**Product**
An autonomous underwater glider for coastal research groups. It profiles temperature and salinity for weeks, where a ship can stay only for days.

**Goals**
- Dive and climb repeatedly to 200 m, gliding forward on wings.
- Average at least 0.3 m/s forward in still water.
- Stay out at least 14 days without attention.
- At the surface, fix its position and send data by satellite, or by radio near base.
- Come to the surface by itself if its controller or main supply fails.

**Payload**
- 4 kg of instruments at sea, including the temperature and salinity sensor with its electronics; all electronics stay dry.
- Usable in freshwater lakes too; a smaller payload is acceptable there.

**Size and handling**
- No longer than 2.4 m.
- Span no more than 1.2 m, with wings that come off for transport.
- No more than 60 kg ready to launch, so that two people can move it from cart to boat.

**Electrical**
- 15 V nominal, to suit our instruments.
- Largest drive rated at no more than 90 W.

**Environment**
- Salt water, silt and weed; cold seas and sun on deck.
- Sealed to IP68 at full depth.

**Must fit**
- Our hull evacuation pump, which has a 7/16-20 fitting and draws 6 inHg.
- The 3/16 inch hexagon key in our field kits, 500 mm long.

**Service**
- Users replace batteries and instruments at a field base and close the hull again themselves.
- Every closure can be checked for leaks before launch.

**Volume**
- 40 a year.

**Design reasoning**

**What 200 m and 0.3 m/s ask for**

At 200 m the sea presses with 1025 × 9.81 × 200 = 2.0 MPa. That sizes the hull and the buoyancy drive.

For speed I take a 26° glide and a pump of about half a litre. Half of it each side of neutral gives 0.253 l × 1.025 × 9.81 = 2.5 N. Along the path that is 2.5 × sin 26° = 1.1 N. At 0.3 m/s forward the path speed is 0.33 m/s, so a body 212.7 mm across may have a drag coefficient of 0.55. Half the pump volume would allow only 0.27, which leaves little for wings, fin and sensor.

**A hull that opens in the middle**

One long tube would need few seals, but every battery change would mean drawing out the whole interior. I choose two 475 mm hull tubes with a 305 mm science bay between them, closed by a cap at each end. Six O-rings seal the joints.

The tubes are 6061-T6 with a 4 mm wall. The usual formula for a short cylinder, 2.42·E·(t/D)^2.5 over the length term, gives buckling at about 42 bar. A 3 mm wall gives about 20 bar, which is no margin at all. Hoop stress is 2.0 × 212.7 / (2 × 4) = 53 MPa.

Bolted flanges at each joint would add drag and mass. Instead one 10 mm stainless rod runs from the aft cap through the bay to the pump frame. Turned to 1.7 N m, it pulls with roughly 1.7 / (0.2 × 0.010) = 850 N. Its head sits behind the 7/16-20 port, so the field key closes the hull through the hole that then takes the vacuum hose.

**Moving half a litre against the sea**

A hydraulic pump with an external bladder suits great depth, but needs valves and clean oil. At 200 m a single piston in the nose is simpler. A sliding seal would meet silt on every stroke, so a rolling diaphragm closes the 5 mm gap between the 97 mm cylinder and the 87 mm piston. The effective diameter is 92 mm, and ±38 mm of stroke moves 505 cc.

With the hull's vacuum the sea pushes with 2.03 MPa × 6,648 mm² = 13.5 kN. A 25 × 5 ball screw takes this; its nut is rated at 17 kN dynamic. The motor gives 19.5 mN m per ampere. Through 156:1 and the screw, at 72% and 90% efficiency, that is 2.48 kN per ampere. With friction and no-load current it draws 5.9 A, or 89 W. The drive is rated at 14 kN and 17.5 kN peak. A ball screw runs back under load, so a latching brake holds it and the motor draws nothing between strokes.

The thrust goes through a 51202 bearing into a plate, and through four columns back to the forward cap. At overrun the retainer meets the cylinder head, or the ram meets the screw's tip.

**Pitch, roll and heading**

The batteries are the heaviest load, so they are also the trim weight. The fore pack, about 9.2 kg, slides ±25.4 mm and shifts the centre of gravity by 9.2 × 25.4 / 52 = 4.5 mm. With that centre 5 mm below the centre of buoyancy, 26° needs 5 × tan 26° = 2.4 mm. The water taken in at the nose, about 0.7 m ahead of the middle, gives 0.26 × 700 / 52 = 3.5 mm by itself, and the pack trims the difference. Standing upright, the pack weighs 90 N against a 200 N drive. Its Tr8 × 1.5 screw locks itself. The aft pack turns ±5° by hand to trim roll.

A second moving mass could steer by rolling the hull. A rudder is easier to trim and needs little torque: about 100 Pa × 0.01 m² × 0.03 m = 0.03 N m in a glide. The drive gives 0.5 N m, mostly for friction and fouling. It moves ±25° through a push rod under the boom.

**Energy for two weeks**

Alkaline C cells can be bought anywhere. Lithium would hold more, but 14 days needs it only if the mean load passes 5 W. I fit 240 cells in strings of ten for 15 V. At about 7 Wh each in cold water they hold 1.7 kWh, or 5 W for 14 days. A 200 m cycle at 0.3 m/s lasts about 45 minutes, and its 21 s pump stroke averages 0.7 W. The rest is for electronics and instruments.

**Being heard, and coming home**

An antenna on the hull would lie awash. It sits high in the fin instead, and a 1.4 l air bladder in the tail lifts it out of the water. The printed fin holds back no pressure: a stainless root with two O-rings and potted leads closes the boom.

A burn wire frees a sprung stainless weight of about 0.47 kg. Its loss gains 0.41 kg in water, against 0.26 kg when the pump is stuck fully in. The release has its own fuse, a reserve battery and a timer that fires if the controller falls silent.

**Ballast that makes way for payload**

Seven steel bars of 0.45 kg and four bottles of shot bring the glider to neutral. Instruments replace them. A lake needs 50.8 l × 0.025 = 1.3 kg less, which is three bars, with shot for the remainder.

**Making forty a year**

Forty sets do not repay die casting or injection tools.
- Tubes, rings, caps and most pump pieces are turned. The hull tubes start as drawn tube, because a solid bar would go almost wholly to chips.
- Battery plates are routed from acetal, which slides on the bore.
- Trays and chassis are laser-cut 5052 sheet.
- The wings are flat 3 mm 5052, swept 45° to shed weed.
- Nose dome, fin, rudder and shoe are printed in PA12.
- The cowling is rotationally moulded HDPE. No mould touches its inside, so its seat is bored.

Motors, screws, bearings, diaphragm, seals, radios, sensors and connectors are bought.

**Cables, closing and service**

The forward harness crosses the bay in a hanging bow. Behind the bay it makes one loop, which gives the 140 mm by which that joint opens. The order is:
1. Build the pump and pitch drive on the forward cap, then add the fore hull and its pack.
2. Add the bay and bolt the aft pack to it.
3. Build chassis and tail on the aft cap, and slide the aft hull over the chassis.
4. Bring the halves to 140 mm apart, mate two plugs by hand, lay the loop and close with the key.
5. Slide the cowling back 160 mm, draw the vacuum, and fit the port's plug.
6. Fit the wings and check the ballast in a tank; changing it means opening the hull again.

**Check against the brief**

- 200 m: to be tested under pressure. By calculation the hull buckles at about 42 bar and the pump has 14 kN for 13.9 kN with 3% of friction, which is assumed and has to be measured.
- 0.3 m/s: to be tested; it needs a drag coefficient below 0.55.
- 14 days: to be tested; the budget is 5 W, and the mean loads are still to be added up.
- Position and data at the surface: to be tested afloat.
- Self-recovery: to be tested. The dropped weight leaves 0.15 kg of lift with the pump stuck in, so it cannot save a hull with much water inside. In a lake it is missed: the burn wire dissolves only in salt water, so a release for fresh water must be added.
- Payload: 4 kg met at sea by weight (CTD and boards 0.6, bars 3.2, shot 0.2), about 2.7 kg in a lake. Whether the electronics stay dry hangs on the IP68 test. With all seven bars out little shot is left, so level trim is to be tested for each set of instruments.
- Size: met, 2,151 mm long of 2,400 and 1,000 mm span of 1,200, with removable wings.
- Mass: met, 52 kg of 60.
- 15 V: met, by ten cells of 1.5 V. 90 W: met by the motor's rating. At 200 m it draws 89 W from 15 V, a little more from fresh cells, and the 8.2 A cut-out allows short overloads.
- IP68: to be tested. Each hull joint has a single O-ring.
- Key: met; the rod's head lies 358 mm inside the tail, and the key is 500 mm long. Evacuation fitting: the thread is met; holding the vacuum is missed, as the port stands open between hose and plug and the air rushes back in. Before release the pump needs an adapter that seals round the port and lets the key screw the plug in under vacuum. Still to be worked out are its way in past boom, cables and rudder motor, and a round spindle between key and plug, as a hexagon cannot turn in an O-ring.
- Leak check: missed in part. The vacuum tests the hull's joints, but neither the port's own plug nor the separate can of the rudder motor. With the hose off, nothing outside shows the vacuum, so a pressure sensor sits on the main board. It can prove the plug only when the adapter lets the plug go in under vacuum. Before release the can needs a sensor and a vacuum port of its own, which is also plugged under vacuum. Still to be worked out are the port's place beside the cable in a can 36 mm across, and the sensor's wires in the motor's lead. The model does not yet have the port adapter, the can's sensor or the can's vacuum port.
- Field service: missed until users have the port adapter to close the hull under vacuum. Spare packs are made up beforehand, as the cells are soldered to their boards. Laying the loop by hand is the step most easily done badly, so it needs a guide, not yet drawn.
- Salt, silt, weed, cold and sun: not shown. Corrosion and fouling are to be tested, and fits and cells worked out for temperatures that the buyer has yet to give.
- 40 a year: not shown until machine and assembly hours are worked out.

Two more points remain. The pump works near its rating at full depth, and slows as the cells run down; its stroke on spent cells is still to be calculated. Rudder and stock are drilled together, so they are replaced as a pair.

design.py (build123d, millimetres) builds the pieces and their assembly, and ends with product, the parts list, where each made piece names the folder of its shop programs. Its other words: bodies: what moves as one, the first standing still; joins: how the copies of a body hold; joints: a tree, each at 0 in the pose drawn; holds_by: the pair that keeps a setting, or hand, or load; stops: copies that meet at the end of a range; loops: pins that close a linkage; couples: gears, screws, belts and cables; cables: drawn only; order: each copy with the way it comes from, and how far; show: about six seconds of the product at work; slings: cloth or cord fast to two bodies; yearly: how many are made in a year; spec: the ratings, loads, sizes and flows of such a product; drives: what moves each axis; tools: tool points with their payload; balances: it walks, flies, swims or balances; unit: two parts of one bought reducer or screw; tolerances: datums, sizes and fits that matter, by piece. Part 1 of 4:

FILE: design.py
"""The sizes below are the vehicle's own: x runs aft from the nose tip, y to starboard, z up from the hull's axis.
In the product's frame the nose points to +y and the starboard wing to +x.
Round pieces are modelled about their own Z, with X across the vehicle and Y up."""
import math
from functools import cache

from build123d import *


# ---------------------------------------------------------------- threads and edges
PITCH = {3: 0.5, 4: 0.7, 5: 0.8, 6: 1, 8: 1.25, 10: 1.5, 12: 1.75}
CLEAR = {3: 3.4, 4: 4.5, 5: 5.5, 6: 6.6, 8: 9, 10: 11}
FINE = 1                                    # pitch of connectors, sensors and housings
WASHER_T = 1.6                              # ISO 7089 M6
EDGE = 0.5                                  # lead-in on turned edges

# ---------------------------------------------------------------- pressure hull
HULL_D = 212.7                              # 8 3/8 inch
HULL_BORE = 204.7                           # bored and honed from end to end; the 4 mm wall buckles at over 40 bar
AXIS_Z = HULL_D / 2
SEAL_BORE, SEAL_DEPTH = 205.5, 24
SEAL_MOUTH, SEAL_MOUTH_L = 207.9, 3.3       # the 20 degree lead-in; the largest ring is 207.2 across in its groove
SPIGOT_D, SPIGOT_L, SPIGOT_BORE, BAND_BORE = 205.35, 22, 194, 186
GLAND_D, GLAND_W, GLAND_AT = 200, 4.8, 9    # groove, measured from the spigot's tip; its root stretches the ring by 2.5%
HULL_L, BAY_L, BAND = 475, 305, 10
DOME_L, NOSE_L = 80, 210
NOSE_ARCS = [(380, 20), (170, 45), (61.5, 90)]      # radius, and the slope that each arc ends at
BAY_X = NOSE_L + HULL_L - SPIGOT_L
BAY_END, BAY_MID = BAY_X + BAY_L, BAY_X + BAY_L / 2
RING_L, RING_WEB = 2 * SPIGOT_L + BAND, 6
BAY_TUBE_L = BAY_L - 2 * (SPIGOT_L + BAND)
AFT_HULL_X = BAY_END - SPIGOT_L
AFT_CAP_X = AFT_HULL_X + HULL_L - SPIGOT_L
AFT_BAND, COWL_SEAT_D, COWL_SEAT_L = 6, 206.6, 12
AFT_WALL, AFT_CAP_L, AFT_NECK_D, AFT_NECK_BORE = 18, 60, 202, 188
CAP_IN, CAP_OUT = AFT_CAP_X + AFT_CAP_L - AFT_WALL, AFT_CAP_X + AFT_CAP_L
INDEX_L, INDEX_DEPTH = 8, 0.4               # centreline marks at the joints
SEAL_LEAD = 0.7                             # a port's mouth is this much wider a side, and so wider than its O-ring

# ---------------------------------------------------------------- nose and buoyancy pump
SKIN = 3
FRONT_WALL, FRONT_BORE, FRONT_FLOOR_D, FRONT_CONE = 26, 195, 173, 82
PRY_D, PRY_AT = 5, 6
CYLINDER_BORE, PISTON_D, STROKE = 97, 87, 38        # 92 effective by 2 x 38: 505 cc
PISTON_STOP = STROKE + 1                            # the working stroke ends short of the metal stops
SEA_LOAD = 13500                                    # N on the piston at 200 m, with the hull's vacuum
CYLINDER_SEAT, CYLINDER_D, CYLINDER_L, CYLINDER_FLANGE_D, CYLINDER_FLANGE = 117, 106, 130, 146, 6
CYLINDER_X = DOME_L - CYLINDER_FLANGE
CYLINDER_GLAND = (113.2, 14, 3.3)                   # root, place and width for a 112 x 2.5 O-ring
RUBBER, ROLL_AT, MOUTH_R, CROWN_R = 1, 62, 3, 4     # the diaphragm lies on two radii; 8 mm of its skirt stay on the piston in a dive
BEAD_W, BEAD_H, GROOVE_W, GROOVE_H = 3, 3.2, 4, 2.5       # a bead at its rim and one at its hole are squeezed by 22%, and fill 85% of their grooves
RIM_GROOVE_D = 113                                  # outside
HEAD_D, HEAD_T, HEAD_CIRCLE = 144, 8, 66
BONNET_D, BONNET_DEPTH, BONNET_T = 107, 12, 7       # the piston's crown runs out of the cylinder into the head
HEAD_X, BONNET_X = CYLINDER_X - HEAD_T, CYLINDER_X - BONNET_DEPTH - BONNET_T
PORT_BORE, PORT_D, PORT_THREAD, PORT_L = 12, 16, 18, BONNET_X - 1
ALTIMETER_Z, ALTIMETER_HOLES, GLIDE_ANGLE = -31, (44, 16), 26
ALTIMETER_BOX, ALTIMETER_BOX_Z = (56, 22, 14), -72
PENETRATOR_Y, PENETRATOR_NOTCH, PENETRATOR_THREAD, PENETRATOR_L = 67.5, 12, 6, 8
RETAINER_D, RETAINER_T, RETAINER_BOSS, RETAINER_THREAD, RETAINER_STUD = 82, 3, 24, 12, 12
RETAINER_X = CYLINDER_X - BONNET_DEPTH + PISTON_STOP
PISTON_X, PISTON_L, PISTON_LAND, CROWN = RETAINER_X + RETAINER_T + RUBBER, 60, 5, 6
RAM_X, RAM_D, RAM_WALL, RAM_SPIGOT_D, RAM_SPIGOT = PISTON_X + CROWN, 48, 6, 18, 4
NUT_D, NUT_FLANGE_D, NUT_L, NUT_FLANGE, NUT_CIRCLE = 40, 62, 51, 10, 25.5      # SFU2505 ball nut with four circuits: 17 kN dynamic, 48 kN static
SCREW_D, SCREW_LEAD, JOURNAL_D, SHAFT_D, SPARE_THREAD = 25, 5, 15, 12, 2
SCREW_X = RAM_X + RAM_WALL + PISTON_STOP            # its tip is the ram's aft stop, so that no bearing takes the stop's force
NUT_X = SCREW_X + SPARE_THREAD + PISTON_STOP        # at the forward stop the whole nut is still on the screw
RAM_L = NUT_X + NUT_L - NUT_FLANGE - RAM_X
YOKE_T, YOKE_RECESS, YOKE_SINK, GUIDE_BUSH_D = 12, 4, 3.5, 18
YOKE_X = NUT_X + NUT_L - YOKE_RECESS
PLATE_X, PLATE_D, PLATE_T = YOKE_X + YOKE_T + PISTON_STOP + 1, 176, 16
PLATE_BACK = PLATE_X + PLATE_T
COLUMN_X, COLUMN_D, COLUMN_CIRCLE, COLUMN_STUD = DOME_L + FRONT_WALL, 16, 70, 12
PILOT_D, PILOT_L = 12, 4                            # at both ends of a column: they put the plate on the cylinder's axis
COLLAR_T, THRUST_T, BEARING_D, RADIAL_T, HUB_D, HUB_L = 5, 12, 32, 9, 44, 31     # 51202 and 6002
SHOULDER_BORE = 19                                  # the 51202 asks for 22 at most, so that its ball track is borne
COUPLING_X, COUPLING_D, COUPLING_L, KEY_W, KEY_L, KEYWAY_TO = 334, 24, 42, 4, 16, 7.8
BELL_D, BELL_FLANGE_D, BELL_L, BELL_WALL, RAIL_CIRCLE = 50, 72, 70, 6, 31
GEAR_X, GEAR_D, GEAR_L, GEAR_PILOT, GEAR_CIRCLE, GEAR_RATIO = PLATE_BACK + BELL_L, 42, 70, 28, 17.5, 156
MOTOR_D, MOTOR_L, BRAKE_D, BRAKE_L = 35, 71, 32, 30
RAIL_X, RAIL_D, RAIL_STUD = PLATE_BACK + BELL_WALL, 10, 18
TIE_PLATE_X, TIE_PLATE_T, SOCKET_D, SOCKET_L = 622, 6, 18, 30
PLUG_Y, PLUG_THREAD, PLUG_NUT, BRACKET_T, BRACKET_HOLES = -22, 16, 19, 3, 34
BRACKET_X = TIE_PLATE_X + TIE_PLATE_T
PISTON_POT, PITCH_POT, POT_D, POT_L = (-23, 62), (23, 74.5), 13, 108
PLATE_WINDOW, PLATE_WINDOW_D = (0, -49), 22
FORE_BOTTLES, AFT_BOTTLES = [(-68, -8), (68, -8)], [(-62, -2), (62, -2)]
BOTTLE_D, BOTTLE_L, HOLDER_D, HOLDER_L, HOLDER_FLOOR = 36, 72, 42, 28, 8
BOTTLE_BEAD = (37, 13, 2.5)                         # diameter, place and width
PROBE_SIZE, PROBE_HOLES, PROBE_DROP, FORE_PROBE_Z, AFT_PROBE_Z = (30, 24), 22, 6, -66, -73

# ---------------------------------------------------------------- battery packs and pitch drive
CELL_D, CELL_L, STICK_CELLS, POCKET_D, POCKET = 26.2, 50, 5, 26.5, 8       # IEC LR14
PAD_D, PAD_HOLE, PAD_FREE, PAD_T = 22, 8, 6, 4      # a foam pad in front of each stick takes up the scatter of its cells
PACK_D, PACK_T, MIDDLE_T, PACK_BORE, PACK_NOTCH = 203.5, 10, 8, 76, 63
PACK_RIM = (0, (PACK_D - HULL_BORE) / 2 + 0.2)      # the plates slide on the bottom of the bore, with room above to swell in the sun
PACK_L = STICK_CELLS * CELL_L + PAD_T + 2 * (PACK_T - POCKET)
PACK_MID, PITCH_TRAVEL = 483, 25.4
PITCH_STOP = PITCH_TRAVEL + 1
PACK_X = PACK_MID - PACK_L / 2
STAY_D, LONG_STAY = 8, PACK_L - 2 * PACK_T
SHORT_STAY = (LONG_STAY - MIDDLE_T) / 2
TAB_HOLE = 4
SPACER_FLATS, SPACER_L, SPACER_STUD, ROLL_RANGE, ROLL_CIRCLE, ROLL_ANGLE = 12, 10, 10, 5, 84, 146
AFT_PACK_X = BAY_END + SPACER_L
ROD_NOTCH, CHASSIS_NOTCH, NOTCH_Z = 23, 116, 18
NOTCH_SLOPE = (30, 40, 15)                          # from, to, height: at any roll trim the trays' studs pass over the notch's floor
DRIVE_Z, BEAM_W, BEAM_L, BEAM_WAY, BEAM_FLOOR, BEAM_END = 62, 28, 212, 20, 4, 16
BEAM_STEP, BEAM_NOTCH, BEAM_SCREWS, BEAM_BOLTS = 8, 13, 21, 14
CARRIAGE_L, CARRIAGE_W, CARRIAGE_TOP, TONGUE_W, TONGUE_H = 20, 60, 27, BEAM_WAY - 0.1, BEAM_W - BEAM_STEP - BEAM_FLOOR
CARRIAGE_X = PACK_MID - MIDDLE_T / 2 - CARRIAGE_L
SLIDE_PLAY, KEEPER_W, KEEPER_FLOOR, KEEPER_SCREWS = 0.1, 45, 5, 36
KEEPER_Z, KEEPER_WAY = DRIVE_Z - BEAM_W / 2 - SLIDE_PLAY - KEEPER_FLOOR, BEAM_W + 4 * SLIDE_PLAY
PACK_SCREWS = [(-10, 83), (10, 83)]
BEAM_RUN, BEAM_MID = CARRIAGE_L + 2 * PITCH_STOP, CARRIAGE_X + CARRIAGE_L / 2 - PLATE_BACK
BLOCK_X, BLOCK_L, PITCH_BEARING = PLATE_BACK + BEAM_L, 28, (6, 19, 6)      # 626
LEAD_D, LEAD_PITCH, LEAD_X, LEAD_NUT_D = 8, 1.5, 432, 12
SMALL_SHAFT, FLAT, SMALL_MOTOR_D = 5, 0.5, 22
SLEEVE_D, SLEEVE_L, SLEEVE_PIN, SLEEVE_SCREW, SLEEVE_PIN_D = 12, 18, 4, 14, 2


def fan(radius, step, count):
    """Places on an arc, spread evenly to both sides of the bottom."""
    angles = [math.radians(step * (k - (count - 1) / 2)) for k in range(count)]
    return [(radius * math.sin(a), -radius * math.cos(a)) for a in angles]


def ring_of(radius, count, start):
    """Places on a full circle; start counts from starboard toward the top."""
    return [(radius * math.cos(a), radius * math.sin(a)) for a in (math.radians(start + 360 * k / count) for k in range(count))]


def grid(across, along):
    return [(i * across / 2, j * along / 2) for i in (-1, 1) for j in (-1, 1)]


# each two sticks in these lists are one string: the first has its plus aft, the second its minus
PITCH_CELLS = fan(83.5, 19.5, 15) + fan(55, 30, 9)[::-1]
AFT_CELLS = fan(83.5, 19.5, 13) + fan(55, 30, 7)[::-1] + fan(27, 63, 4)
PITCH_STAYS, AFT_STAYS = fan(68, 94, 2) + fan(87, 306, 2), fan(68, 94, 2) + fan(68, 212, 2)
DIODE_BOARD_D, AFT_SOCKET, PITCH_SOCKET = 186, (14, -68), (-68, 5)
PLUG_WINDOW, PLUG_WINDOW_Z = (11, 17), -15          # the pitch pack's plug lies flat, in a window of its board
SOCKET_PEGS, PEG_HOLE = (7.3, 5.5), 3.4             # apart, and under the socket's pins; they reach through the board
LEAD_CLIP_AT, LEAD_CLIP_T, LEAD_CLIP_R = 8.5, 2.4, 3.2
ROLL_SCREWS, PACK_FEET = fan(ROLL_CIRCLE, 2 * ROLL_ANGLE, 2), fan(73, 54, 2)
HEAD_SCREWS, DOME_SCREWS = ring_of(HEAD_CIRCLE, 8, 22.5), ring_of(HEAD_CIRCLE, 4, 45)
COLUMNS, NUT_SCREWS, GEAR_SCREWS = ring_of(COLUMN_CIRCLE, 4, 45), ring_of(NUT_CIRCLE, 4, 45), ring_of(GEAR_CIRCLE, 4, 45)
RAILS, BELL_SCREWS = ring_of(RAIL_CIRCLE, 2, 90), ring_of(RAIL_CIRCLE, 2, 0)
ALTIMETER_SCREWS = [(y, ALTIMETER_Z + z) for y, z in grid(*ALTIMETER_HOLES)]
ALTIMETER_BOX_SCREWS = [(s * (ALTIMETER_BOX[0] / 2 - 6), ALTIMETER_BOX_Z) for s in (-1, 1)]
BRACKET_SCREWS = [(PLUG_Y, s * BRACKET_HOLES / 2) for s in (-1, 1)]

# ---------------------------------------------------------------- science bay and wings
BAR_W, BAR_H, BAR_L, BAY_BARS = 18, 14, BAY_L - 2 * RING_WEB, [(0, 74), (0, -74)]
GUIDE_D, GUIDE_WALL, GUIDE_SEAT = 16, 2, 3
GUARD_D, GUARD_T, GUARD_SCREWS, GUARD_LEAD = 190, 2, [(-28, 72), (28, -76)], (48, 0)
FUNNEL_SEAT, FUNNEL_D, FUNNEL_MOUTH, FUNNEL_L = 20, 28, 26, 15
WINDOW_R, WINDOW_CORNERS, WEB_HUB = 12, [(20, 45), (73, 16)], 30                       # centres of the corners
LIMBER_HOLE, LIMBER_D = (0, -88), 8                                                    # bilge water passes the webs
WEIGHT_D, WEIGHT_L, WEIGHT_HOLES = 30, 82, ring_of(74, 4, 225)
FORE_WEIGHTS, AFT_WEIGHTS = WEIGHT_HOLES, WEIGHT_HOLES[:3]                             # the odd one, to starboard, balances the CTD
SCIENCE_TRAY, SCIENCE_T, SCIENCE_SCREWS, SCIENCE_WAYS = (194, 160), 2, 170, (72, 26)
SCIENCE_SIZE, SCIENCE_HOLES, CTD_BOX, CTD_BOX_Z = (120, 80), (110, 70), (110, 44, 18), 38
CTD_ANGLE, CTD_PORT, CTD_PORT_L, SIDE_SCREWS = 23, 6, 16, 19
CTD_GLAND, CTD_SEALS = (4.5, 1.4), (-10, -6)                                           # root and width of the grooves for two 4.5 x 1 O-rings, and their places
RING_BOND, CAP_BOND, LUG_L, BARREL_D, LUG_SHEET = (17, 80), (-52, 56), 13, 4.5, 0.8    # bare threads, by which a lead bonds both rings to the aft cap's anode
LOOM_POST, LOOM_D, LOOM_CLIP_AT, LOOM_CLIP_R = (90, 40.5), 11, 13, 7                   # the clip that holds the loom, on a post on the science tray
BANDS = BAY_TUBE_L + BAND                                                              # centre to centre
WING_RAIL_L, WING_RAIL_H, WING_RAIL_T, WING_RAIL_BEVEL, WING_RAIL_EDGE = 276, 32, 18, 8, 2
WING_SLOT, WING_SLOT_DEPTH, WING_SCREWS = 3.2, 13, 130
SPAN, SWEEP, ROOT_CHORD, TIP_CHORD, WING_T, WING_X, WING_TANG = 1000, 45, 145, 110, 3, 790, 52
WING_EDGE, WING_CORNER = 0.8, 4
WING_SLOT_END = WING_X - WING_TANG - 2 - BAY_MID                                       # closed in front: a wing turned over misses its screws

# ---------------------------------------------------------------- aft chassis
CHASSIS_X, CHASSIS_L, CHASSIS_W, CHASSIS_H, CHASSIS_Z, SHEET, BEND_R = 1035, 370, 104, 25, 24, 2, 2.5
CHASSIS_HOLES = (8, 16, 20, 16)                      # lightening holes: size, count, step, height
LOWER_X, LOWER_L, LOWER_W, POST_L, POST_STUD = 1075, 302, 92, 25, 8
UPPER_X, UPPER_L, UPPER_W, TAB_H = 1058, 342, 100, 34
UPPER_Z = CHASSIS_Z + 2 * SHEET + POST_L
POSTS = [(x, y) for x in (1085, 1218, 1365) for y in (-40, 40)]
TRAY_PLUG, TRAY_PLUG_THREAD, BATTERY_PLUG, BATTERY_PLUG_THREAD = (-35, 20.5), 20, (-6, 24), 12
TRAY_WAY, WAY_D, GUARD_WAY = (1156, 14), 16, 22       # cable ways, with grommets
RADIOS = {"Satellite modem": (1138, 0, 100, 56, 16), "Radio modem": (1244, 0, 64, 50, 16),
          "GPS receiver": (1326, 17, 50, 28, 10), "Locator beacon": (1326, -17, 50, 28, 12)}      # x, y, length, width, height
HUNG_UNITS = {"Air pump": (1288, -30, 56, 30, 36), "Air valve": (1270, 28, 24, 20, 24), "Catalyst": (1314, 28, 24, 24, 36),
              "Brake resistor": (1300, 0, 28, 16, 14), "Reserve battery": (1360, 0, 36, 70, 18)}
COUPLERS, COUPLER_THREAD, COUPLER_PITCH = [(1386, y) for y in (-36, -24, 24, 36)], 5, 0.5      # the fin's four leads plug in here
COMPASS, LUG_T = (1118, 22, 54, 40, 18), 4.5
BOARD_T, STANDOFF_L, STANDOFF_D = 1.6, 8, 4.2
MAIN_X, MAIN_SIZE = 1274, (204, 92)
MAIN_HOLES = [(x, y) for x in (-97, 0, 97) for y in (-41, 41)]
MAIN_SOCKETS = {"battery": (-92, 22), "pump": (-92, -2), "harness": (-86, -27), "compass": (-72, 36), "satellite": (-72, 14),
                "radio": (-24, -38), "air pump": (14, -38), "beacon": (36, -38), "resistor": (52, -38), "leak": (64, -38),
                "air valve": (14, 38), "GPS": (36, 38), "pressure": (58, 38), "reserve": (76, 38), "go plug": (92, -29), "burn wire": (92, -11), "steering": (92, 18)}
SCIENCE_SOCKETS, PROBE_SOCKET = {"CTD": (-48, 12), "harness": (50, 12)}, (0, PROBE_DROP)
TIE_ROD_D, TIE_HEAD_X, TIE_HEAD_D, TIE_HEAD_L, TIE_KEY = 10, CAP_IN - 22, 16, 20, 4.8      # socket for a 3/16 inch key
TIE_ROD_X, TIE_FRONT_THREAD, TIE_AFT_THREAD, TIE_PIN_AT = BRACKET_X + 4, 30, 10, 5
TIE_ROD_L = TIE_HEAD_X + TIE_AFT_THREAD - TIE_ROD_X
FRONT_BLOCK_X, FRONT_BLOCK, FRONT_BLOCK_SCREWS = CHASSIS_X + 3, (18, 34, 9), (9, 20)
AFT_BLOCK, AFT_BLOCK_BOLTS, AFT_BLOCK_SCREWS, AFT_BLOCK_AT = (54, 29, 12), [(-20, 0), (20, 0)], 26, 6
VENT_W, VENT_DEPTH = 6, 3                            # across the aft block's seat: the vacuum port's way into the hull
LEDGE_L, LEDGE_T = 25, 9                             # the aft block reaches out of the cap, where a key gets at the chassis' screws
AFT_BLOCK_X = CAP_IN - AFT_BLOCK[1] - LEDGE_L
VACUUM_THREAD, VACUUM_PITCH, VACUUM_RECESS, VACUUM_L = 11.11, 1.27, (12.4, 4.5), AFT_WALL      # 7/16-20 port
VACUUM_GLAND, VACUUM_LEAD = (9.2, 2.5), 2            # root and width of the plug's groove; depth of the port's 20 degree lead-in
KEY_WAY = 10                                         # kept clear along the axis, from the tail's opening to the port
BULKHEADS, TRANSDUCER, AIR_PORT, ANODE = [(-34, 44), (0, 37), (34, 44)], (40, -42), (-38, -66), (-38, -30)

# ---------------------------------------------------------------- tail
COWL_X = AFT_CAP_X + SPIGOT_L + AFT_BAND
COWL_ARCS = [(1600, 5), (800, 18), (150, 50)]
COWL_L, COWL_CORNER, COWL_DRAIN, COWL_MOUTH, COWL_SCREWS = 370, 8, 6, 54, [(-20, 0), (20, 0)]
COWL_BORE, COWL_MOUTH_DEPTH = 207.2, 12         # its front is a closed hoop, with play on its seat to shrink in the cold
BOOM_SLOT, COWL_SLIDE = (84, 338, 26), 160      # from, to, width: the cowling slides aft along boom and conduit, and bares the aft cap; tipped down by 8 degrees it goes on to 250, past steering and burn wire
BOOM_Z, BOOM_D, BOOM_BORE, BOOM_SOCKET, FIN_X = 84, 22, 16, 12, 1878
FIN_SEAL_BORE, BOOM_MOUTH, BOOM_MOUTH_L = 16.4, 17.4, 15      # the wider mouth lets the root's seals pass the screw holes
ROOT_SPIGOT, ROOT_COLLAR, TANG_D, TANG_FLATS, TANG_L = 32, 3, 16, 13, 47
ROOT_L, BOOM_END = ROOT_SPIGOT + ROOT_COLLAR + TANG_L, FIN_X - ROOT_COLLAR
ROOT_GLAND, ROOT_SEALS = (12.4, 3.4), (3, 9)                  # root and width of the grooves for two 12 x 2.5 O-rings, and their places
ROOT_BORE = [(6, 20), (8, ROOT_L)]                            # the sea presses the potting against the step
COAX_D, COAX_PLACES = 1.8, grid(2, 2)
BOOM_X = CAP_OUT - BOOM_SOCKET
BOOM_GLAND, BOOM_FLANGE_T, BOOM_SCREWS = (19.7, 4, 2), 5, [(-24, 76), (24, 76), (0, 58)]
FIN_SWEEP, FIN_H, FIN_T, FIN_CHORD, RUDDER_CHORD, FIN_CORNER = 25, 172, 9, 140, 62, 16
FOOT_D, FOOT_L, FOOT_BLEND, FIN_SCREW_AT = 23, 120, 4, 8
STOCK_COLLAR, FIN_NOTCH = (34, 56), (14, 43)         # the bright collar at the rudder's foot, from and to along the hinge; the notch in front of it, depth and top
HINGE_GAP, KNUCKLES, KNUCKLE_L, RUDDER_FOOT = 0.8, (104, 191), 12, 13
SHOE_D, SHOE_L, SHOE_TENON = 20, 96, (10, 18)
TILLER_ROOM = 22                                     # the flat under the shoe; it leaves a shoulder of 3 against the fin's foot
ANTENNA_Z, ANTENNA_SIZE, COAX_WAY, COAX_BEND = 120, (96, 52), 6, 70                  # the way passes a 3.5 plug beside three leads
LEAD_CHANNEL, LEAD_TURN = 8, 12                                                      # height under the antenna, and the radius of its turn into the way
ROD_Z, ARM_R, ARM_T, ARM_HUB, BALL_L, ROD_END_L, ROD_D = 66, 12, 6, 14, 11, 18.5, 4
HINGE_X = FIN_X + FIN_CHORD - (BOOM_Z - ROD_Z) * math.tan(math.radians(FIN_SWEEP))
STOCK_TOP, STOCK_PINS, RUDDER_PIN_D, BUSH_D, BUSH_L, RUDDER_RANGE = 203, (46, 76, 130, 165), 2, 8, 14, 25
BUSH_BORE = 5.1                                                                      # the stock runs free with the bush pressed in and the sea cold
SERVO_X, SERVO_Y, SERVO_Z = 1570, 2 * ARM_R, ROD_Z - BALL_L / 2 - ARM_T - 0.5        # beside the key's way
SERVO_D, SERVO_HEAD, SERVO_FLAT, SERVO_SCREWS, CAN_D, CAN_L = 40, 22, 18, 12, 36, 64
CAN_SEAL, CAN_THREAD, SHAFT_GLANDS = 30, 28, (2, 6)
STOP_PINS = [(s * 10.4, -8) for s in (-1, 1)]                                        # they stop the horn at 26.5 degrees, before the rod meets its conduit
SADDLE_SCREWS = [(SERVO_Y + s * SERVO_SCREWS / 2, SERVO_Z - SERVO_HEAD / 2) for s in (-1, 1)]
SADDLE_X, SADDLE_T, CONDUIT_D, CONDUIT_WALL, CONDUIT_SEAT = SERVO_X + SERVO_FLAT, 14, 12, 1, 6
SADDLE_WINDOW, SADDLE_WINDOW_D = (-5, 44), 28
ROD_WAY, ROD_SWING = 10, 1.2                                                         # the horn draws the rod end to starboard as it swings
CONDUIT_X, CONDUIT_END = SADDLE_X + SADDLE_T - CONDUIT_SEAT, 1972
ROD_RUN = HINGE_X - SERVO_X
ROD_SKEW, ROD_SPAN = math.degrees(math.atan2(2 * ARM_R, ROD_RUN)), math.hypot(2 * ARM_R, ROD_RUN)
TAIL_STAYS, TAIL_STAY_D, TAIL_STAY_STUD, SADDLE_EYE = [(-25, 16), (-25, -16)], 12, 11, 11
TAIL_BLOCK_X, TAIL_BLOCK_D, TAIL_BLOCK_T = 1759, 76, 15
COWL_POST_L, COWL_POST_STUD = COWL_X + COWL_L - SKIN - TAIL_BLOCK_X - TAIL_BLOCK_T, 10
DROP_Z, GO_PLUG_Z, EJECTOR_X, EJECTOR_L, EJECTOR_D, EJECTOR_BORE, EJECTOR_THREAD = -21.5, 16, 1644, 146, 28, 25.5, 30
EJECTOR_FLOOR, EJECTOR_HOLE, LINK_D, LINK_L = 4, 16, 22, 10
FLUSH_D, FLUSH_AT = 8, (12, 30)                                                      # the sea washes through the spring's room
SPRING_L, SPRING_FREE, SPRING_D, SPRING_WIRE, SPRING_COILS = 34, 150, 22, 1.3, 15    # 22 N at 520 MPa; it pushes until the weight is out
DROP_D, DROP_L, DROP_STEM, STEM_D = 25, 116, 53, 9
CLIP_GROOVE, CLIP_D, CLIP_T = 7, 14, 0.9                                             # DIN 6799
BARB_L, STUB_L = 23, 16
BLADDER_X, BLADDER_L, BLADDER_WRAP = CAP_OUT + BARB_L, 156, 260

# ---------------------------------------------------------------- fasteners
# All are stainless but the wings' nylon screws, so that no other metal touches a wing. Wet threads in aluminium are set in anti-corrosion paste.
SCREWS = {
    "Head screw": "ISO4762 M5x25", "Dome screw": "ISO4762 M3x12", "Altimeter screw": "ISO4762 M4x10",
    "Yoke screw": "ISO7380 M6x25", "Column screw": "ISO4762 M8x30", "Bell screw": "ISO4762 M5x16",
    "Gearhead screw": "ISO4762 M4x12", "Tie plate screw": "ISO4762 M5x16", "Bracket screw": "ISO4762 M3x8",
    "Beam screw": "ISO4762 M5x25", "Pitch motor screw": "ISO4762 M3x40", "Pack screw": "ISO4762 M5x25",
    "Stay screw": "ISO7380 M4x20", "Board screw": "ISO7380 M3x6", "Holder screw": "ISO7380 M5x12",
    "Bar screw": "ISO4762 M8x20", "Bay bolt": "ISO4017 M8x20", "Guard screw": "ISO7045 M5x10",
    "Weight screw": "ISO4762 M6x16", "Tray screw": "ISO7380 M4x8", "Roll screw": "ISO4762 M6x25",
    "Rail screw": "ISO4762 M4x20", "Wing screw": "ISO7045 M4x30", "CTD screw": "ISO4762 M4x12",
    "Module screw": "ISO7380 M3x6", "Front block screw": "ISO7380 M3x10", "Aft block screw": "ISO7380 M4x10",
    "Chassis bolt": "ISO4762 M6x40", "Boom screw": "ISO4762 M5x16", "Fin screw": "ISO7380 M4x6",
    "Saddle screw": "ISO4762 M4x20", "Rod end screw": "ISO4762 M3x16", "Tail block screw": "ISO4762 M6x25",
    "Cowling screw": "ISO7380 M5x10", "Coupling set screw": "ISO4026 M4x6", "Small set screw": "ISO4026 M3x4",
    "Saddle set screw": "ISO4026 M4x5", "Nut lock screw": "ISO4026 M4x12", "Keeper screw": "ISO4762 M3x35",
    "Altimeter module screw": "ISO7380 M3x20", "Bond screw": "ISO7380 M4x6",
}
HEADS = {      # head diameter, height and key, by thread
    "ISO4762": {3: (5.5, 3, 2.5), 4: (7, 4, 3), 5: (8.5, 5, 4), 6: (10, 6, 5), 8: (13, 8, 6)},
    "ISO7380": {3: (5.7, 1.65, 2), 4: (7.6, 2.2, 2.5), 5: (9.5, 2.75, 3), 6: (10.5, 3.3, 4)},
    "ISO7045": {4: (8, 3.1, 2), 5: (9.5, 3.7, 2.5)}, "ISO4017": {8: (13, 5.3, 0)}, "ISO4026": {3: (0, 0, 1.5), 4: (0, 0, 2)},
}
ON_BASE, UNDER = (Align.CENTER, Align.CENTER, Align.MIN), (Align.CENTER, Align.CENTER, Align.MAX)


# ================================================================ sketches and features that many pieces share
def outline(points, plane=Plane.XY):
    return plane * Face(Wire.make_polygon([Vector(*p) for p in points]))


def stepped(outside, inside=(), edge=EDGE, sunk=0, radii=()):
    """Half section of a turned piece about Z, from rows (diameter, z at its end).

    Every outer corner gets a lead-in, but for those of holes up to the diameter sunk that open in the floor of a bore.
    The corners in radii, as (diameter, z, radius), are rounded instead.
    """
    def corners(rows):
        starts = [0] + [end for _, end in rows]
        return [Vector(d / 2, z) for (d, end), start in zip(rows, starts) for z in (start, end)]

    points = corners(outside) + corners(inside or [(0, outside[-1][1])])[::-1]
    broken, round_ones = [], [Vector(d / 2, z) for d, z, _ in radii]
    for before, at, after in zip(points[-1:] + points, points, points[1:] + points[:1]):
        come, go = at - before, after - at
        size = min(edge, 0.4 * come.length, 0.4 * go.length)
        convex = at.X > (sunk / 2 if 0 < at.Y < outside[-1][1] else 0) and come.cross(go).Z > 0 and size >= 0.3 and at not in round_ones
        broken += [at - come.normalized() * size, at + go.normalized() * size] if convex else [at]
    return rounded(outline([tuple(p) for p in broken], Plane.XZ), radii)


def rounded(section, radii):
    """A half section with a radius at each of its corners (diameter, z, radius)."""
    for d, z, radius in radii:
        section = section.fillet_2d(radius, [section.vertices().sort_by_distance((d / 2, 0, z))[0]])
    return section


def groove(root, rim, at, width):
    """Half section of a groove between two diameters."""
    return outline([(root / 2, at), (rim / 2, at), (rim / 2, at + width), (root / 2, at + width)], Plane.XZ)


def wrapped(circles):
    """The outline that a band takes round circles (x, y, radius), listed anticlockwise."""
    sides, edges = [], []
    for (x, y, r), (u, v, s) in zip(circles, circles[1:] + circles[:1]):
        out = math.atan2(v - y, u - x) - math.acos((r - s) / math.hypot(u - x, v - y))
        normal = Vector(math.cos(out), math.sin(out))
        sides.append((Vector(x, y) + normal * r, Vector(u, v) + normal * s))
    for (a, b), (c, _) in zip(sides, sides[1:] + sides[:1]):
        edges += [Edge.make_line(a, b), Edge.make_tangent_arc(b, b - a, c)]
    return Face(Wire(edges))


def taper(arcs, way, inset):
    """Solid half section (radius, length) that leaves the hull's diameter in tangent arcs; way is 1 going aft, -1 forward."""
    at, slope, edges = Vector(AXIS_Z, 0), 0, []
    normal = lambda angle: Vector(math.cos(math.radians(angle)), way * math.sin(math.radians(angle)))
    for radius, end in arcs:
        centre = at - normal(slope) * radius
        edges.append(Edge.make_three_point_arc(*[centre + normal(a) * (radius - inset) for a in (slope, (slope + end) / 2, end)]))
        at, slope = centre + normal(end) * radius, end
    base, tip = edges[0] @ 0, edges[-1] @ 1
    return Face(Wire([*edges, *Wire.make_polygon([tip, (0, tip.Y), (0, 0), base], close=False).edges()]))


def nose_section(inset=0):
    """Half section of the whole nose, solid, with Z along x."""
    return Plane.XZ * Pos(0, NOSE_L) * taper(NOSE_ARCS, -1, inset)


def cowl_section(inset=0):
    """Half section of the cowling, solid; with an inset, the room inside it."""
    section = taper(COWL_ARCS, 1, inset).split(Plane.XZ.offset(inset - COWL_L), Keep.TOP)
    return Plane.XZ * section.fillet_2d(COWL_CORNER - inset, [section.vertices().group_by(Axis.Y)[-1].sort_by(Axis.X)[-1]])


def rod(d, length, mode=Mode.ADD):
    """A round feature that stands on the places in force."""
    Cylinder(d / 2, length, align=ON_BASE, mode=mode)


def drilled(d, depth):
    """A hole down from the places in force."""
    Cylinder(d / 2, depth, align=UNDER, mode=Mode.SUBTRACT)


def tapped(d, depth, pitch=None):
    """A blind thread, with two pitches of core hole beneath it."""
    pitch = pitch or PITCH[d]
    drilled(d, depth)
    drilled(round(d - pitch + 0.01, 1), depth + 2 * pitch)


def lead_in(d, depth=SEAL_LEAD / math.tan(math.radians(30))):
    """A cone at the mouth of a port, which eases its O-ring in."""
    Cone(d / 2, d / 2 + SEAL_LEAD, depth, align=UNDER, mode=Mode.SUBTRACT)


def index_line(start, length):
    """A V-groove on top of the hull; at each joint the sections are turned until their lines meet."""
    vee = [(0, AXIS_Z - INDEX_DEPTH), (2 * INDEX_DEPTH, AXIS_Z + INDEX_DEPTH), (-2 * INDEX_DEPTH, AXIS_Z + INDEX_DEPTH)]
    extrude(outline(vee, Plane.XY.offset(start)), length, dir=(0, 0, 1), mode=Mode.SUBTRACT)


def top(z, points=((0, 0),)):
    """Places on a face that looks toward +Z."""
    return Locations(*[Pos(x, y, z) for x, y in points])


def bottom(z, points=((0, 0),)):
    """Places on a face that looks toward -Z."""
    return Locations(*[Pos(x, y, z) * Rot(180, 0, 0) for x, y in points])


def facing(way, *points):
    """Places on a face that looks the given way."""
    return Locations(*[Location(Plane(p, z_dir=way)) for p in points])


def relief(d, at, pitch=None):
    """Half section of the undercut behind a thread; it starts at the given z."""
    pitch = pitch or PITCH[d]
    return groove(round(d - 1.5 * pitch, 1), d + 1, at, relief_width(pitch))


def relief_width(pitch):
    return max(1.1, 2 * pitch)


def end_screws(x, y, length, *_):
    """The two screws of a bought module, on its centre line."""
    return [(x - length / 2 + 6, y), (x + length / 2 - 6, y)]


def lug_screws(x, y, length, *_):
    """The two screws of a unit that has a lug at each end."""
    return [(x - length / 2 - 4, y), (x + length / 2 + 4, y)]


RADIO_SCREWS = [p for radio in RADIOS.values() for p in end_screws(*radio)]
HUNG_SCREWS = [p for unit in HUNG_UNITS.values() for p in lug_screws(*unit)]


def rod_y(x):
    """The push rod crosses from the servo, to starboard, to the port side of the rudder stock."""
    return ARM_R - 2 * ARM_R * (x - SERVO_X) / ROD_RUN


# ================================================================ nose and pump
def make_nose_dome():
    with BuildPart() as dome:
        revolve(nose_section(), Axis.Z)
        revolve(nose_section(SKIN), Axis.Z, mode=Mode.SUBTRACT)
        with top(HEAD_X - 24, DOME_SCREWS):
            rod(11, 24)
        revolve(groove(CYLINDER_FLANGE_D + 0.8, HULL_D, CYLINDER_X, CYLINDER_FLANGE), Axis.Z)
        revolve(nose_section(), Axis.Z, mode=Mode.INTERSECT)
        split(bisect_by=Plane.XY.offset(DOME_L - 0.2), keep=Keep.BOTTOM)
        with top(HEAD_X, DOME_SCREWS):
            drilled(CLEAR[3], 6)
        with top(HEAD_X - 5, DOME_SCREWS):
            drilled(6.5, 30)
        with top(10):
            drilled(PORT_D + 0.5, 12)
        for s in (-1, 1):                   # vents
            with facing((0, s, 0), (0, s * 90, HEAD_X - 8)):
                drilled(4, 25)
    return dome.part


def make_forward_cap():
    shoulder = NOSE_L - DOME_L
    length = shoulder + SPIGOT_L
    with BuildPart() as cap:
        revolve(Pos(0, 0, -DOME_L) * nose_section(), Axis.Z)
        split(bisect_by=Plane.XY, keep=Keep.TOP)
        revolve(outline([(0, shoulder), (SPIGOT_D / 2, shoulder), (SPIGOT_D / 2, length - 1), (SPIGOT_D / 2 - 1, length), (0, length)], Plane.XZ), Axis.Z)
        revolve(outline([(0, 0), (CYLINDER_SEAT / 2 + 0.8, 0), (CYLINDER_SEAT / 2, 2), (CYLINDER_SEAT / 2, FRONT_WALL), (FRONT_FLOOR_D / 2, FRONT_WALL),
                         (FRONT_BORE / 2, FRONT_CONE), (FRONT_BORE / 2, length - EDGE), (FRONT_BORE / 2 + EDGE, length), (0, length)], Plane.XZ), Axis.Z, mode=Mode.SUBTRACT)
        revolve(groove(GLAND_D, HULL_D, length - GLAND_AT - GLAND_W, GLAND_W), Axis.Z, mode=Mode.SUBTRACT)
        with bottom(0, HEAD_SCREWS):
            tapped(5, 14)
        with top(FRONT_WALL, COLUMNS):
            drilled(PILOT_D, PILOT_L + 0.5)
            tapped(10, PILOT_L + COLUMN_STUD + 2)
        with top(FRONT_WALL, probe_screws(FORE_PROBE_Z)):
            tapped(3, 6)
        with bottom(0, [(PENETRATOR_Y, 0)]):
            drilled(PENETRATOR_THREAD, PENETRATOR_L + 2)
            drilled(PENETRATOR_THREAD - FINE, FRONT_WALL)
        for s in (-1, 1):                   # pry points for the separator tool
            with facing((s, 0, 0), (s * AXIS_Z, 0, shoulder - PRY_AT)):
                drilled(PRY_D, 4)
                with top(-4):
                    Cone(0, PRY_D / 2, 0.3 * PRY_D, align=UNDER, mode=Mode.SUBTRACT)
        index_line(shoulder - INDEX_L, INDEX_L)
    return cap.part


PENETRATOR_SLOT = Pos(PENETRATOR_Y + 10, 0) * SlotCenterToCenter(20, PENETRATOR_NOTCH)


def make_cylinder():
    root, at, width = CYLINDER_GLAND
    with BuildPart() as cylinder:
        revolve(stepped([(CYLINDER_FLANGE_D, CYLINDER_FLANGE), (CYLINDER_SEAT - 0.08, CYLINDER_FLANGE + FRONT_WALL), (CYLINDER_D, CYLINDER_L)],
                        [(RIM_GROOVE_D, RUBBER), (CYLINDER_BORE, CYLINDER_L)], radii=[(CYLINDER_BORE, RUBBER, MOUTH_R)]), Axis.Z)
        revolve(groove(RIM_GROOVE_D - 2 * GROOVE_W, RIM_GROOVE_D, 0, GROOVE_H), Axis.Z, mode=Mode.SUBTRACT)
        revolve(groove(root, CYLINDER_SEAT, at, width), Axis.Z, mode=Mode.SUBTRACT)
        with bottom(0, HEAD_SCREWS):
            drilled(CLEAR[5], CYLINDER_FLANGE)
        extrude(PENETRATOR_SLOT, CYLINDER_FLANGE, mode=Mode.SUBTRACT)
    return cylinder.part


def make_cylinder_head():
    """Bolted metal to metal on the cylinder, it squeezes the diaphragm's outer bead."""
    flange, length = HEAD_X - BONNET_X, CYLINDER_X - BONNET_X
    with BuildPart() as head:
        revolve(stepped([(BONNET_D, flange), (HEAD_D, length)], [(PORT_THREAD, BONNET_T), (CYLINDER_BORE, length)], sunk=PORT_THREAD), Axis.Z)
        for places, d in ((HEAD_SCREWS, CLEAR[5]), (DOME_SCREWS, 3), (ALTIMETER_SCREWS, 4)):
            with top(length, places):
                drilled(d, length)
        extrude(PENETRATOR_SLOT, length, mode=Mode.SUBTRACT)
    return head.part


def make_port_tube():
    length = PORT_L + BONNET_T - 0.5
    with BuildPart() as tube:
        revolve(stepped([(PORT_D, PORT_L - 6), (PORT_THREAD + 5, PORT_L), (PORT_THREAD, length)], [(PORT_BORE, length)]), Axis.Z)
        revolve(relief(PORT_THREAD, PORT_L, FINE), Axis.Z, mode=Mode.SUBTRACT)
    return tube.part


def make_retainer():
    """Its boss seats on the piston, and so sets the squeeze of the diaphragm's inner bead."""
    seat = RETAINER_T + GROOVE_H
    with BuildPart() as retainer:
        revolve(stepped([(RETAINER_D, RETAINER_T), (RETAINER_BOSS, seat), (RETAINER_THREAD, RETAINER_T + RETAINER_STUD)], radii=[(RETAINER_D, RETAINER_T, 1.5)]), Axis.Z)
        revolve(relief(RETAINER_THREAD, seat, FINE), Axis.Z, mode=Mode.SUBTRACT)
        with bottom(0, ring_of(30, 2, 0)):  # for a pin spanner
            drilled(4, RETAINER_T)
    return retainer.part


def make_piston():
    land = PISTON_L - PISTON_LAND
    with BuildPart() as piston:
        revolve(stepped([(PISTON_D, land), (CYLINDER_BORE - 0.4, PISTON_L)],
                        [(RETAINER_BOSS + 2 * GROOVE_W, GROOVE_H - RUBBER), (RAM_SPIGOT_D, CROWN), (PISTON_D - 8, PISTON_L)],
                        sunk=RAM_SPIGOT_D, radii=[(PISTON_D, 0, CROWN_R)]), Axis.Z)
        for s in (-1, 1):                   # vents behind the diaphragm's fold, which never comes so far
            with facing((0, s, 0), (0, s * PISTON_D / 2, land - 2)):
                drilled(2.5, 5)
    return piston.part


def make_ram():
    """Its spigot centres the piston, and takes the retainer's stud."""
    length = RAM_SPIGOT + RAM_L
    with BuildPart() as ram:
        revolve(stepped([(RAM_SPIGOT_D - 0.05, RAM_SPIGOT), (RAM_D, length - 18), (NUT_FLANGE_D, length)],
                        [(RETAINER_THREAD, RAM_SPIGOT + RAM_WALL), (NUT_D + 0.1, length)], sunk=RETAINER_THREAD), Axis.Z)
        with top(length, NUT_SCREWS):
            tapped(6, 12.5)
    return ram.part


def make_guide_yoke():
    """Sits on the nut's flange and slides on two columns, and keeps nut and piston from turning."""
    eyes, hub = COLUMNS[1::2], (0, 0, NUT_FLANGE_D / 2 + 3)
    with BuildPart() as yoke:
        extrude(wrapped([(*eyes[1], 13), hub, (*PISTON_POT, 6), (*eyes[0], 13), hub]), YOKE_T)
        for places, d, depth in (([(0, 0)], 30, YOKE_T), (eyes, GUIDE_BUSH_D, YOKE_T), (NUT_SCREWS, CLEAR[6], YOKE_T), (NUT_SCREWS, 11, YOKE_SINK), ([PISTON_POT], 4, YOKE_T)):
            with top(YOKE_T, places):
                drilled(d, depth)
        with bottom(0):
            drilled(NUT_FLANGE_D + 0.2, YOKE_RECESS)
    return yoke.part


def make_column():
    foot = COLUMN_STUD + PILOT_L
    shoulder = foot + PLATE_X - COLUMN_X
    with BuildPart() as column:
        revolve(stepped([(10, COLUMN_STUD), (PILOT_D - 0.03, foot), (COLUMN_D, shoulder), (PILOT_D - 0.03, shoulder + PILOT_L)]), Axis.Z)
        revolve(relief(10, COLUMN_STUD - relief_width(PITCH[10])), Axis.Z, mode=Mode.SUBTRACT)
        with top(shoulder + PILOT_L):
            tapped(8, 20)
        with facing((1, 0, 0), (COLUMN_D / 2, 0, 100)):      # for a tommy bar
            drilled(4, COLUMN_D)
    return column.part


def make_bearing_plate():
    with BuildPart() as plate:
        revolve(stepped([(PLATE_D, PLATE_T), (HUB_D, HUB_L)],
                        [(BEARING_D + 0.2, THRUST_T), (SHOULDER_BORE, HUB_L - RADIAL_T - 2), (BEARING_D - 4, HUB_L - RADIAL_T), (BEARING_D, HUB_L)]), Axis.Z)
        beam = [(0, DRIVE_Z + s * BEAM_BOLTS / 2) for s in (-1, 1)]
        for places, d in ((COLUMNS, CLEAR[8]), (beam, CLEAR[5]), (RAILS, 6), (BELL_SCREWS + FORE_BOTTLES, 5),
                          ([PISTON_POT, PITCH_POT], 8), (ALTIMETER_BOX_SCREWS, CLEAR[3]), ([PLATE_WINDOW], PLATE_WINDOW_D)):
            with top(PLATE_T, places):
                drilled(d, PLATE_T)
        with bottom(0, COLUMNS):
            drilled(PILOT_D, PILOT_L + 0.5)
    return plate.part


def probe_screws(z):
    return [(-PROBE_HOLES / 2, z), (PROBE_HOLES / 2, z)]


def make_thrust_collar():
    with BuildPart() as collar:
        revolve(stepped([(28, COLLAR_T)], [(JOURNAL_D + 0.05, COLLAR_T)], edge=0.3), Axis.Z)
    return collar.part


def make_pump_coupling():
    with BuildPart() as coupling:
        revolve(stepped([(COUPLING_D, COUPLING_L)], [(SHAFT_D, COUPLING_L)]), Axis.Z)
        with top(0, [(KEYWAY_TO / 2, 0)]):      # keyway to DIN 6885
            Box(KEYWAY_TO, KEY_W, COUPLING_L, align=ON_BASE, mode=Mode.SUBTRACT)
        with facing((-1, 0, 0), (-COUPLING_D / 2, 0, 10)):
            drilled(4, COUPLING_D / 2)
    return coupling.part


def make_motor_bell():
    with BuildPart() as bell:
        revolve(stepped([(BELL_FLANGE_D, BELL_WALL), (BELL_D, BELL_L)], [(HUB_D + 0.06, BELL_L - BELL_WALL), (GEAR_PILOT + 0.05, BELL_L)]), Axis.Z)
        for z, places, d in ((BELL_WALL, RAILS, CLEAR[6]), (BELL_WALL, BELL_SCREWS, CLEAR[5]), (BELL_L, GEAR_SCREWS, CLEAR[4])):
            with top(z, places):
                drilled(d, BELL_WALL)
    return bell.part


def make_frame_rail():
    length = RAIL_STUD + TIE_PLATE_X - RAIL_X
    with BuildPart() as rail:
        revolve(stepped([(6, RAIL_STUD), (RAIL_D, length)], edge=0.7), Axis.Z)
        with top(length):
            tapped(5, 12)
    return rail.part


CONNECTOR_SLOT = Pos(PLUG_Y - 10, 0) * SlotCenterToCenter(20, PLUG_NUT + 4)


def make_tie_rod_plate():
    with BuildPart() as plate:
        revolve(stepped([(BELL_FLANGE_D, TIE_PLATE_T), (SOCKET_D, SOCKET_L)], [(CLEAR[TIE_ROD_D], 10), (TIE_ROD_D, SOCKET_L)], sunk=TIE_ROD_D), Axis.Z)
        for places, d in ((RAILS, CLEAR[5]), (BRACKET_SCREWS, 3)):
            with top(TIE_PLATE_T, places):
                drilled(d, TIE_PLATE_T)
        extrude(CONNECTOR_SLOT, TIE_PLATE_T, mode=Mode.SUBTRACT)
    return plate.part


def make_connector_bracket():
    with BuildPart() as bracket:
        extrude(wrapped([(0, -BRACKET_HOLES / 2, 5.5), (0, 0, 12), (0, BRACKET_HOLES / 2, 5.5), (0, 0, 12)]), BRACKET_T)
        with top(BRACKET_T):
            drilled(PLUG_THREAD + 0.3, BRACKET_T)
        with top(BRACKET_T, [(0, z) for _, z in BRACKET_SCREWS]):
            drilled(CLEAR[3], BRACKET_T)
    return bracket.part


def make_bottle_holder():
    """The bead of a soft bottle snaps into its groove."""
    bead, at, width = BOTTLE_BEAD
    with BuildPart() as holder:
        revolve(stepped([(HOLDER_D, HOLDER_L)], [(CLEAR[5], 4), (12, HOLDER_FLOOR), (BOTTLE_D + 0.1, HOLDER_L)], sunk=12), Axis.Z)
        revolve(groove(BOTTLE_D, bead + 0.2, HOLDER_FLOOR + at - 0.2, width + 0.4), Axis.Z, mode=Mode.SUBTRACT)
    return holder.part

# ================================================================ pitch drive and battery packs
def make_pitch_beam():
    """Z runs aft from the bearing plate. The steps in its walls are the carriage's end stops."""
    half = BEAM_W / 2
    above = Plane((0, half, 0), x_dir=(1, 0, 0), z_dir=(0, 1, 0))
    with BuildPart() as beam:
        Box(BEAM_W, BEAM_W, BEAM_L, align=ON_BASE)
        with BuildSketch(above):
            with Locations((0, -BEAM_MID)):
                RectangleRounded(BEAM_WAY, BEAM_RUN + 10, 4.5)
            with Locations((0, -BEAM_END - 45)):
                RectangleRounded(BEAM_WAY, 90, 4.5)
        extrude(amount=BEAM_FLOOR - BEAM_W, mode=Mode.SUBTRACT)
        with Locations((0, half, BEAM_MID)):
            Box(BEAM_W, 2 * BEAM_STEP, BEAM_RUN, mode=Mode.SUBTRACT)
        with Locations((0, half, BEAM_L)):
            Box(BEAM_NOTCH, BEAM_W + BEAM_NOTCH, 40, mode=Mode.SUBTRACT)
        with BuildSketch(Plane.YZ), Locations((0, BEAM_END + 45)), GridLocations(0, 28, 1, 3):
            SlotOverall(22, 10, rotation=90)
        extrude(amount=half, both=True, mode=Mode.SUBTRACT)
        with bottom(0, [(0, -BEAM_BOLTS / 2), (0, BEAM_BOLTS / 2)]):
            tapped(5, 11)
        with top(BEAM_L, grid(BEAM_SCREWS, BEAM_SCREWS)):
            tapped(3, 9)
    return beam.part


def make_pitch_carriage():
    tongue, floor, step = TONGUE_W / 2, BEAM_FLOOR - BEAM_W / 2 + SLIDE_PLAY, BEAM_W / 2 - BEAM_STEP + SLIDE_PLAY
    side = [(tongue, floor), (tongue, step), (CARRIAGE_W / 2, step), (CARRIAGE_W / 2, CARRIAGE_TOP - 9), (CARRIAGE_W / 2 - 9, CARRIAGE_TOP)]
    with BuildPart() as carriage:
        extrude(outline(side + [(-y, z) for y, z in side[::-1]]), CARRIAGE_L)
        for places, d in (([(0, DRIVE_Z)], LEAD_NUT_D), (PACK_SCREWS, 5), ([PITCH_POT], 4)):
            with top(CARRIAGE_L, [(y, z - DRIVE_Z) for y, z in places]):
                drilled(d, CARRIAGE_L)
        with facing((0, 1, 0), (0, CARRIAGE_TOP, CARRIAGE_L / 2)):      # locks the nut
            drilled(4, CARRIAGE_TOP)
        with facing((0, -1, 0), *[(s * KEEPER_SCREWS / 2, step, CARRIAGE_L / 2) for s in (-1, 1)]):
            tapped(3, 11)
    return carriage.part


def make_carriage_keeper():
    """Passes under the beam, so that the beam, and not the screw, holds the pack when the vehicle rolls over. X along the hull, Z up."""
    high = KEEPER_FLOOR + BEAM_W - BEAM_STEP + 2 * SLIDE_PLAY
    with BuildPart() as keeper:
        Box(CARRIAGE_L, KEEPER_W, high, align=ON_BASE)
        with top(KEEPER_FLOOR):
            Box(CARRIAGE_L, KEEPER_WAY, high, align=ON_BASE, mode=Mode.SUBTRACT)
        with top(high, [(0, s * KEEPER_SCREWS / 2) for s in (-1, 1)]):
            drilled(CLEAR[3], high)
    return keeper.part


def make_pitch_bearing_block():
    _, seat, width = PITCH_BEARING
    with BuildPart() as block:
        Box(BEAM_W, BEAM_W, BLOCK_L, align=ON_BASE)
        with bottom(0):
            drilled(BEAM_NOTCH, BLOCK_L)
            drilled(seat, width)
        with bottom(0, grid(BEAM_SCREWS, BEAM_SCREWS)):
            drilled(CLEAR[3], BLOCK_L)
        with facing((0, 1, 0), *[(0, BEAM_W / 2, width + z) for z in (SLEEVE_PIN, SLEEVE_SCREW)]):      # for punch and key
            drilled(4, BEAM_W)
    return block.part


def make_pitch_coupling():
    """Pinned to the lead screw; its nose bears on the bearing's inner ring, and so holds the screw against a forward pull."""
    with BuildPart() as sleeve:
        revolve(stepped([(9, 1), (SLEEVE_D, SLEEVE_L)], [(SMALL_SHAFT, SLEEVE_L)], edge=0.3), Axis.Z)
        for z, d, depth in ((SLEEVE_PIN, SLEEVE_PIN_D, SLEEVE_D), (SLEEVE_SCREW, 3, SLEEVE_D / 2)):
            with facing((0, 1, 0), (0, SLEEVE_D / 2, z)):
                drilled(d, depth)
    return sleeve.part


def pack_holes(cells, stays):
    """Pockets for the sticks of cells with a way for their tabs, and the holes for the stays."""
    with top(PACK_T, cells):
        drilled(POCKET_D, POCKET)
        drilled(TAB_HOLE, PACK_T)
    with top(PACK_T, stays):
        drilled(CLEAR[4], PACK_T)


def make_pitch_end_plate():
    with BuildPart() as plate:
        with BuildSketch():
            with Locations(PACK_RIM):
                Circle(PACK_D / 2)
            Circle(PACK_BORE / 2, mode=Mode.SUBTRACT)
            Rectangle(PACK_NOTCH, PACK_D, align=(Align.CENTER, Align.MIN), mode=Mode.SUBTRACT)
        extrude(amount=PACK_T)
        pack_holes(PITCH_CELLS, PITCH_STAYS)
        with top(PACK_T, [(s * SOCKET_PEGS[0] / 2 - PITCH_SOCKET[0], PITCH_SOCKET[1] - SOCKET_PEGS[1]) for s in (-1, 1)]):
            drilled(PEG_HOLE, PACK_T)
    return plate.part


def make_pitch_middle_plate():
    with BuildPart() as plate:
        with BuildSketch():
            with Locations(PACK_RIM):
                Circle(PACK_D / 2)
            Circle(PACK_BORE / 2, mode=Mode.SUBTRACT)
            RectangleRounded(BEAM_W + 6, DRIVE_Z + BEAM_W / 2 + 1.5, 4.5, align=(Align.CENTER, Align.MIN), mode=Mode.SUBTRACT)
        extrude(amount=MIDDLE_T)
        for places, d in ((PITCH_CELLS, POCKET_D), (PITCH_STAYS, CLEAR[4]), (PACK_SCREWS, CLEAR[5])):
            with top(MIDDLE_T, places):
                drilled(d, MIDDLE_T)
    return plate.part


def make_aft_pack_front_plate():
    with BuildPart() as plate:
        with BuildSketch():
            with Locations(PACK_RIM):
                Circle(PACK_D / 2)
            with Locations((0, NOTCH_Z)):
                RectangleRounded(84, 44, 6, align=(Align.CENTER, Align.MIN), mode=Mode.SUBTRACT)
            with Locations((0, NOTCH_Z / 2)):
                SlotCenterToCenter(NOTCH_Z, ROD_NOTCH, rotation=90, mode=Mode.SUBTRACT)
            swing = ROLL_RANGE - 0.2        # the screws have 0.3 of play in the slots' ends
            for side in (-1, 1):
                SlotArc(Edge.make_circle(ROLL_CIRCLE, start_angle=270 + side * ROLL_ANGLE - swing, end_angle=270 + side * ROLL_ANGLE + swing), CLEAR[6], mode=Mode.SUBTRACT)
        extrude(amount=PACK_T)
        pack_holes(AFT_CELLS, AFT_STAYS)
    return plate.part


def make_aft_pack_rear_plate():
    start, end, low = NOTCH_SLOPE
    side = [(start, NOTCH_Z), (end, low), (CHASSIS_NOTCH / 2, low), (CHASSIS_NOTCH / 2, PACK_D)]
    notch = outline(side + [(-y, z) for y, z in side[::-1]])
    with BuildPart() as plate:
        with BuildSketch():
            with Locations(PACK_RIM):
                Circle(PACK_D / 2)
            add(notch.fillet_2d(4.5, notch.vertices().group_by(Axis.Y)[0]), mode=Mode.SUBTRACT)
            with Locations((0, NOTCH_Z / 2)):
                SlotCenterToCenter(NOTCH_Z, ROD_NOTCH, rotation=90, mode=Mode.SUBTRACT)
            with Locations((0, 62)):
                Rectangle(PACK_D, PACK_D, align=(Align.CENTER, Align.MIN), mode=Mode.SUBTRACT)
        extrude(amount=PACK_T)
        pack_holes(AFT_CELLS, AFT_STAYS)
    return plate.part


def pack_stay(length):
    with BuildPart() as stay:
        revolve(stepped([(STAY_D, length)]), Axis.Z)
        for end in (top(length), bottom(0)):
            with end:
                tapped(4, 12)
    return stay.part


def make_short_stay():
    return pack_stay(SHORT_STAY)


def make_long_stay():
    return pack_stay(LONG_STAY)


def make_pack_spacer():
    """Screwed into the aft ring. The upper two take the roll screws, and the pack's foot bears on the lower two."""
    length = RING_WEB + SPACER_L
    with BuildPart() as spacer:
        revolve(stepped([(SPACER_STUD, RING_WEB), (SPACER_FLATS + 2, length)], [(6, length)], edge=0.4), Axis.Z)
        revolve(relief(SPACER_STUD, RING_WEB - relief_width(FINE), FINE), Axis.Z, mode=Mode.SUBTRACT)
        with BuildSketch():
            RegularPolygon(SPACER_FLATS / 2, 6, major_radius=False)
        extrude(amount=length, mode=Mode.INTERSECT)
    return spacer.part


# ================================================================ hull tubes, science bay and wings
def hull_tube(length):
    """Each end has a seal bore with a 20 degree lead-in."""
    end = [(HULL_BORE / 2, SEAL_DEPTH + 1), (SEAL_BORE / 2, SEAL_DEPTH), (SEAL_BORE / 2, SEAL_MOUTH_L), (SEAL_MOUTH / 2, 0), (AXIS_Z - EDGE, 0), (AXIS_Z, EDGE)]
    with BuildPart() as tube:
        revolve(outline(end + [(r, length - z) for r, z in end[::-1]], Plane.XZ), Axis.Z)
        for start in (0, length - INDEX_L):
            index_line(start, INDEX_L)
    return tube.part


def make_hull_tube():
    return hull_tube(HULL_L)


def make_bay_tube():
    return hull_tube(BAY_TUBE_L)


def ctd_frame(port):
    """Lies on a ring's band under the port rail; port is the sign of the ring's X on that side."""
    way = Vector(port * math.cos(math.radians(CTD_ANGLE)), -math.sin(math.radians(CTD_ANGLE)), 0)
    return Location(Plane(way * AXIS_Z + Vector(0, 0, RING_L / 2), x_dir=(0, 0, 1), z_dir=way))
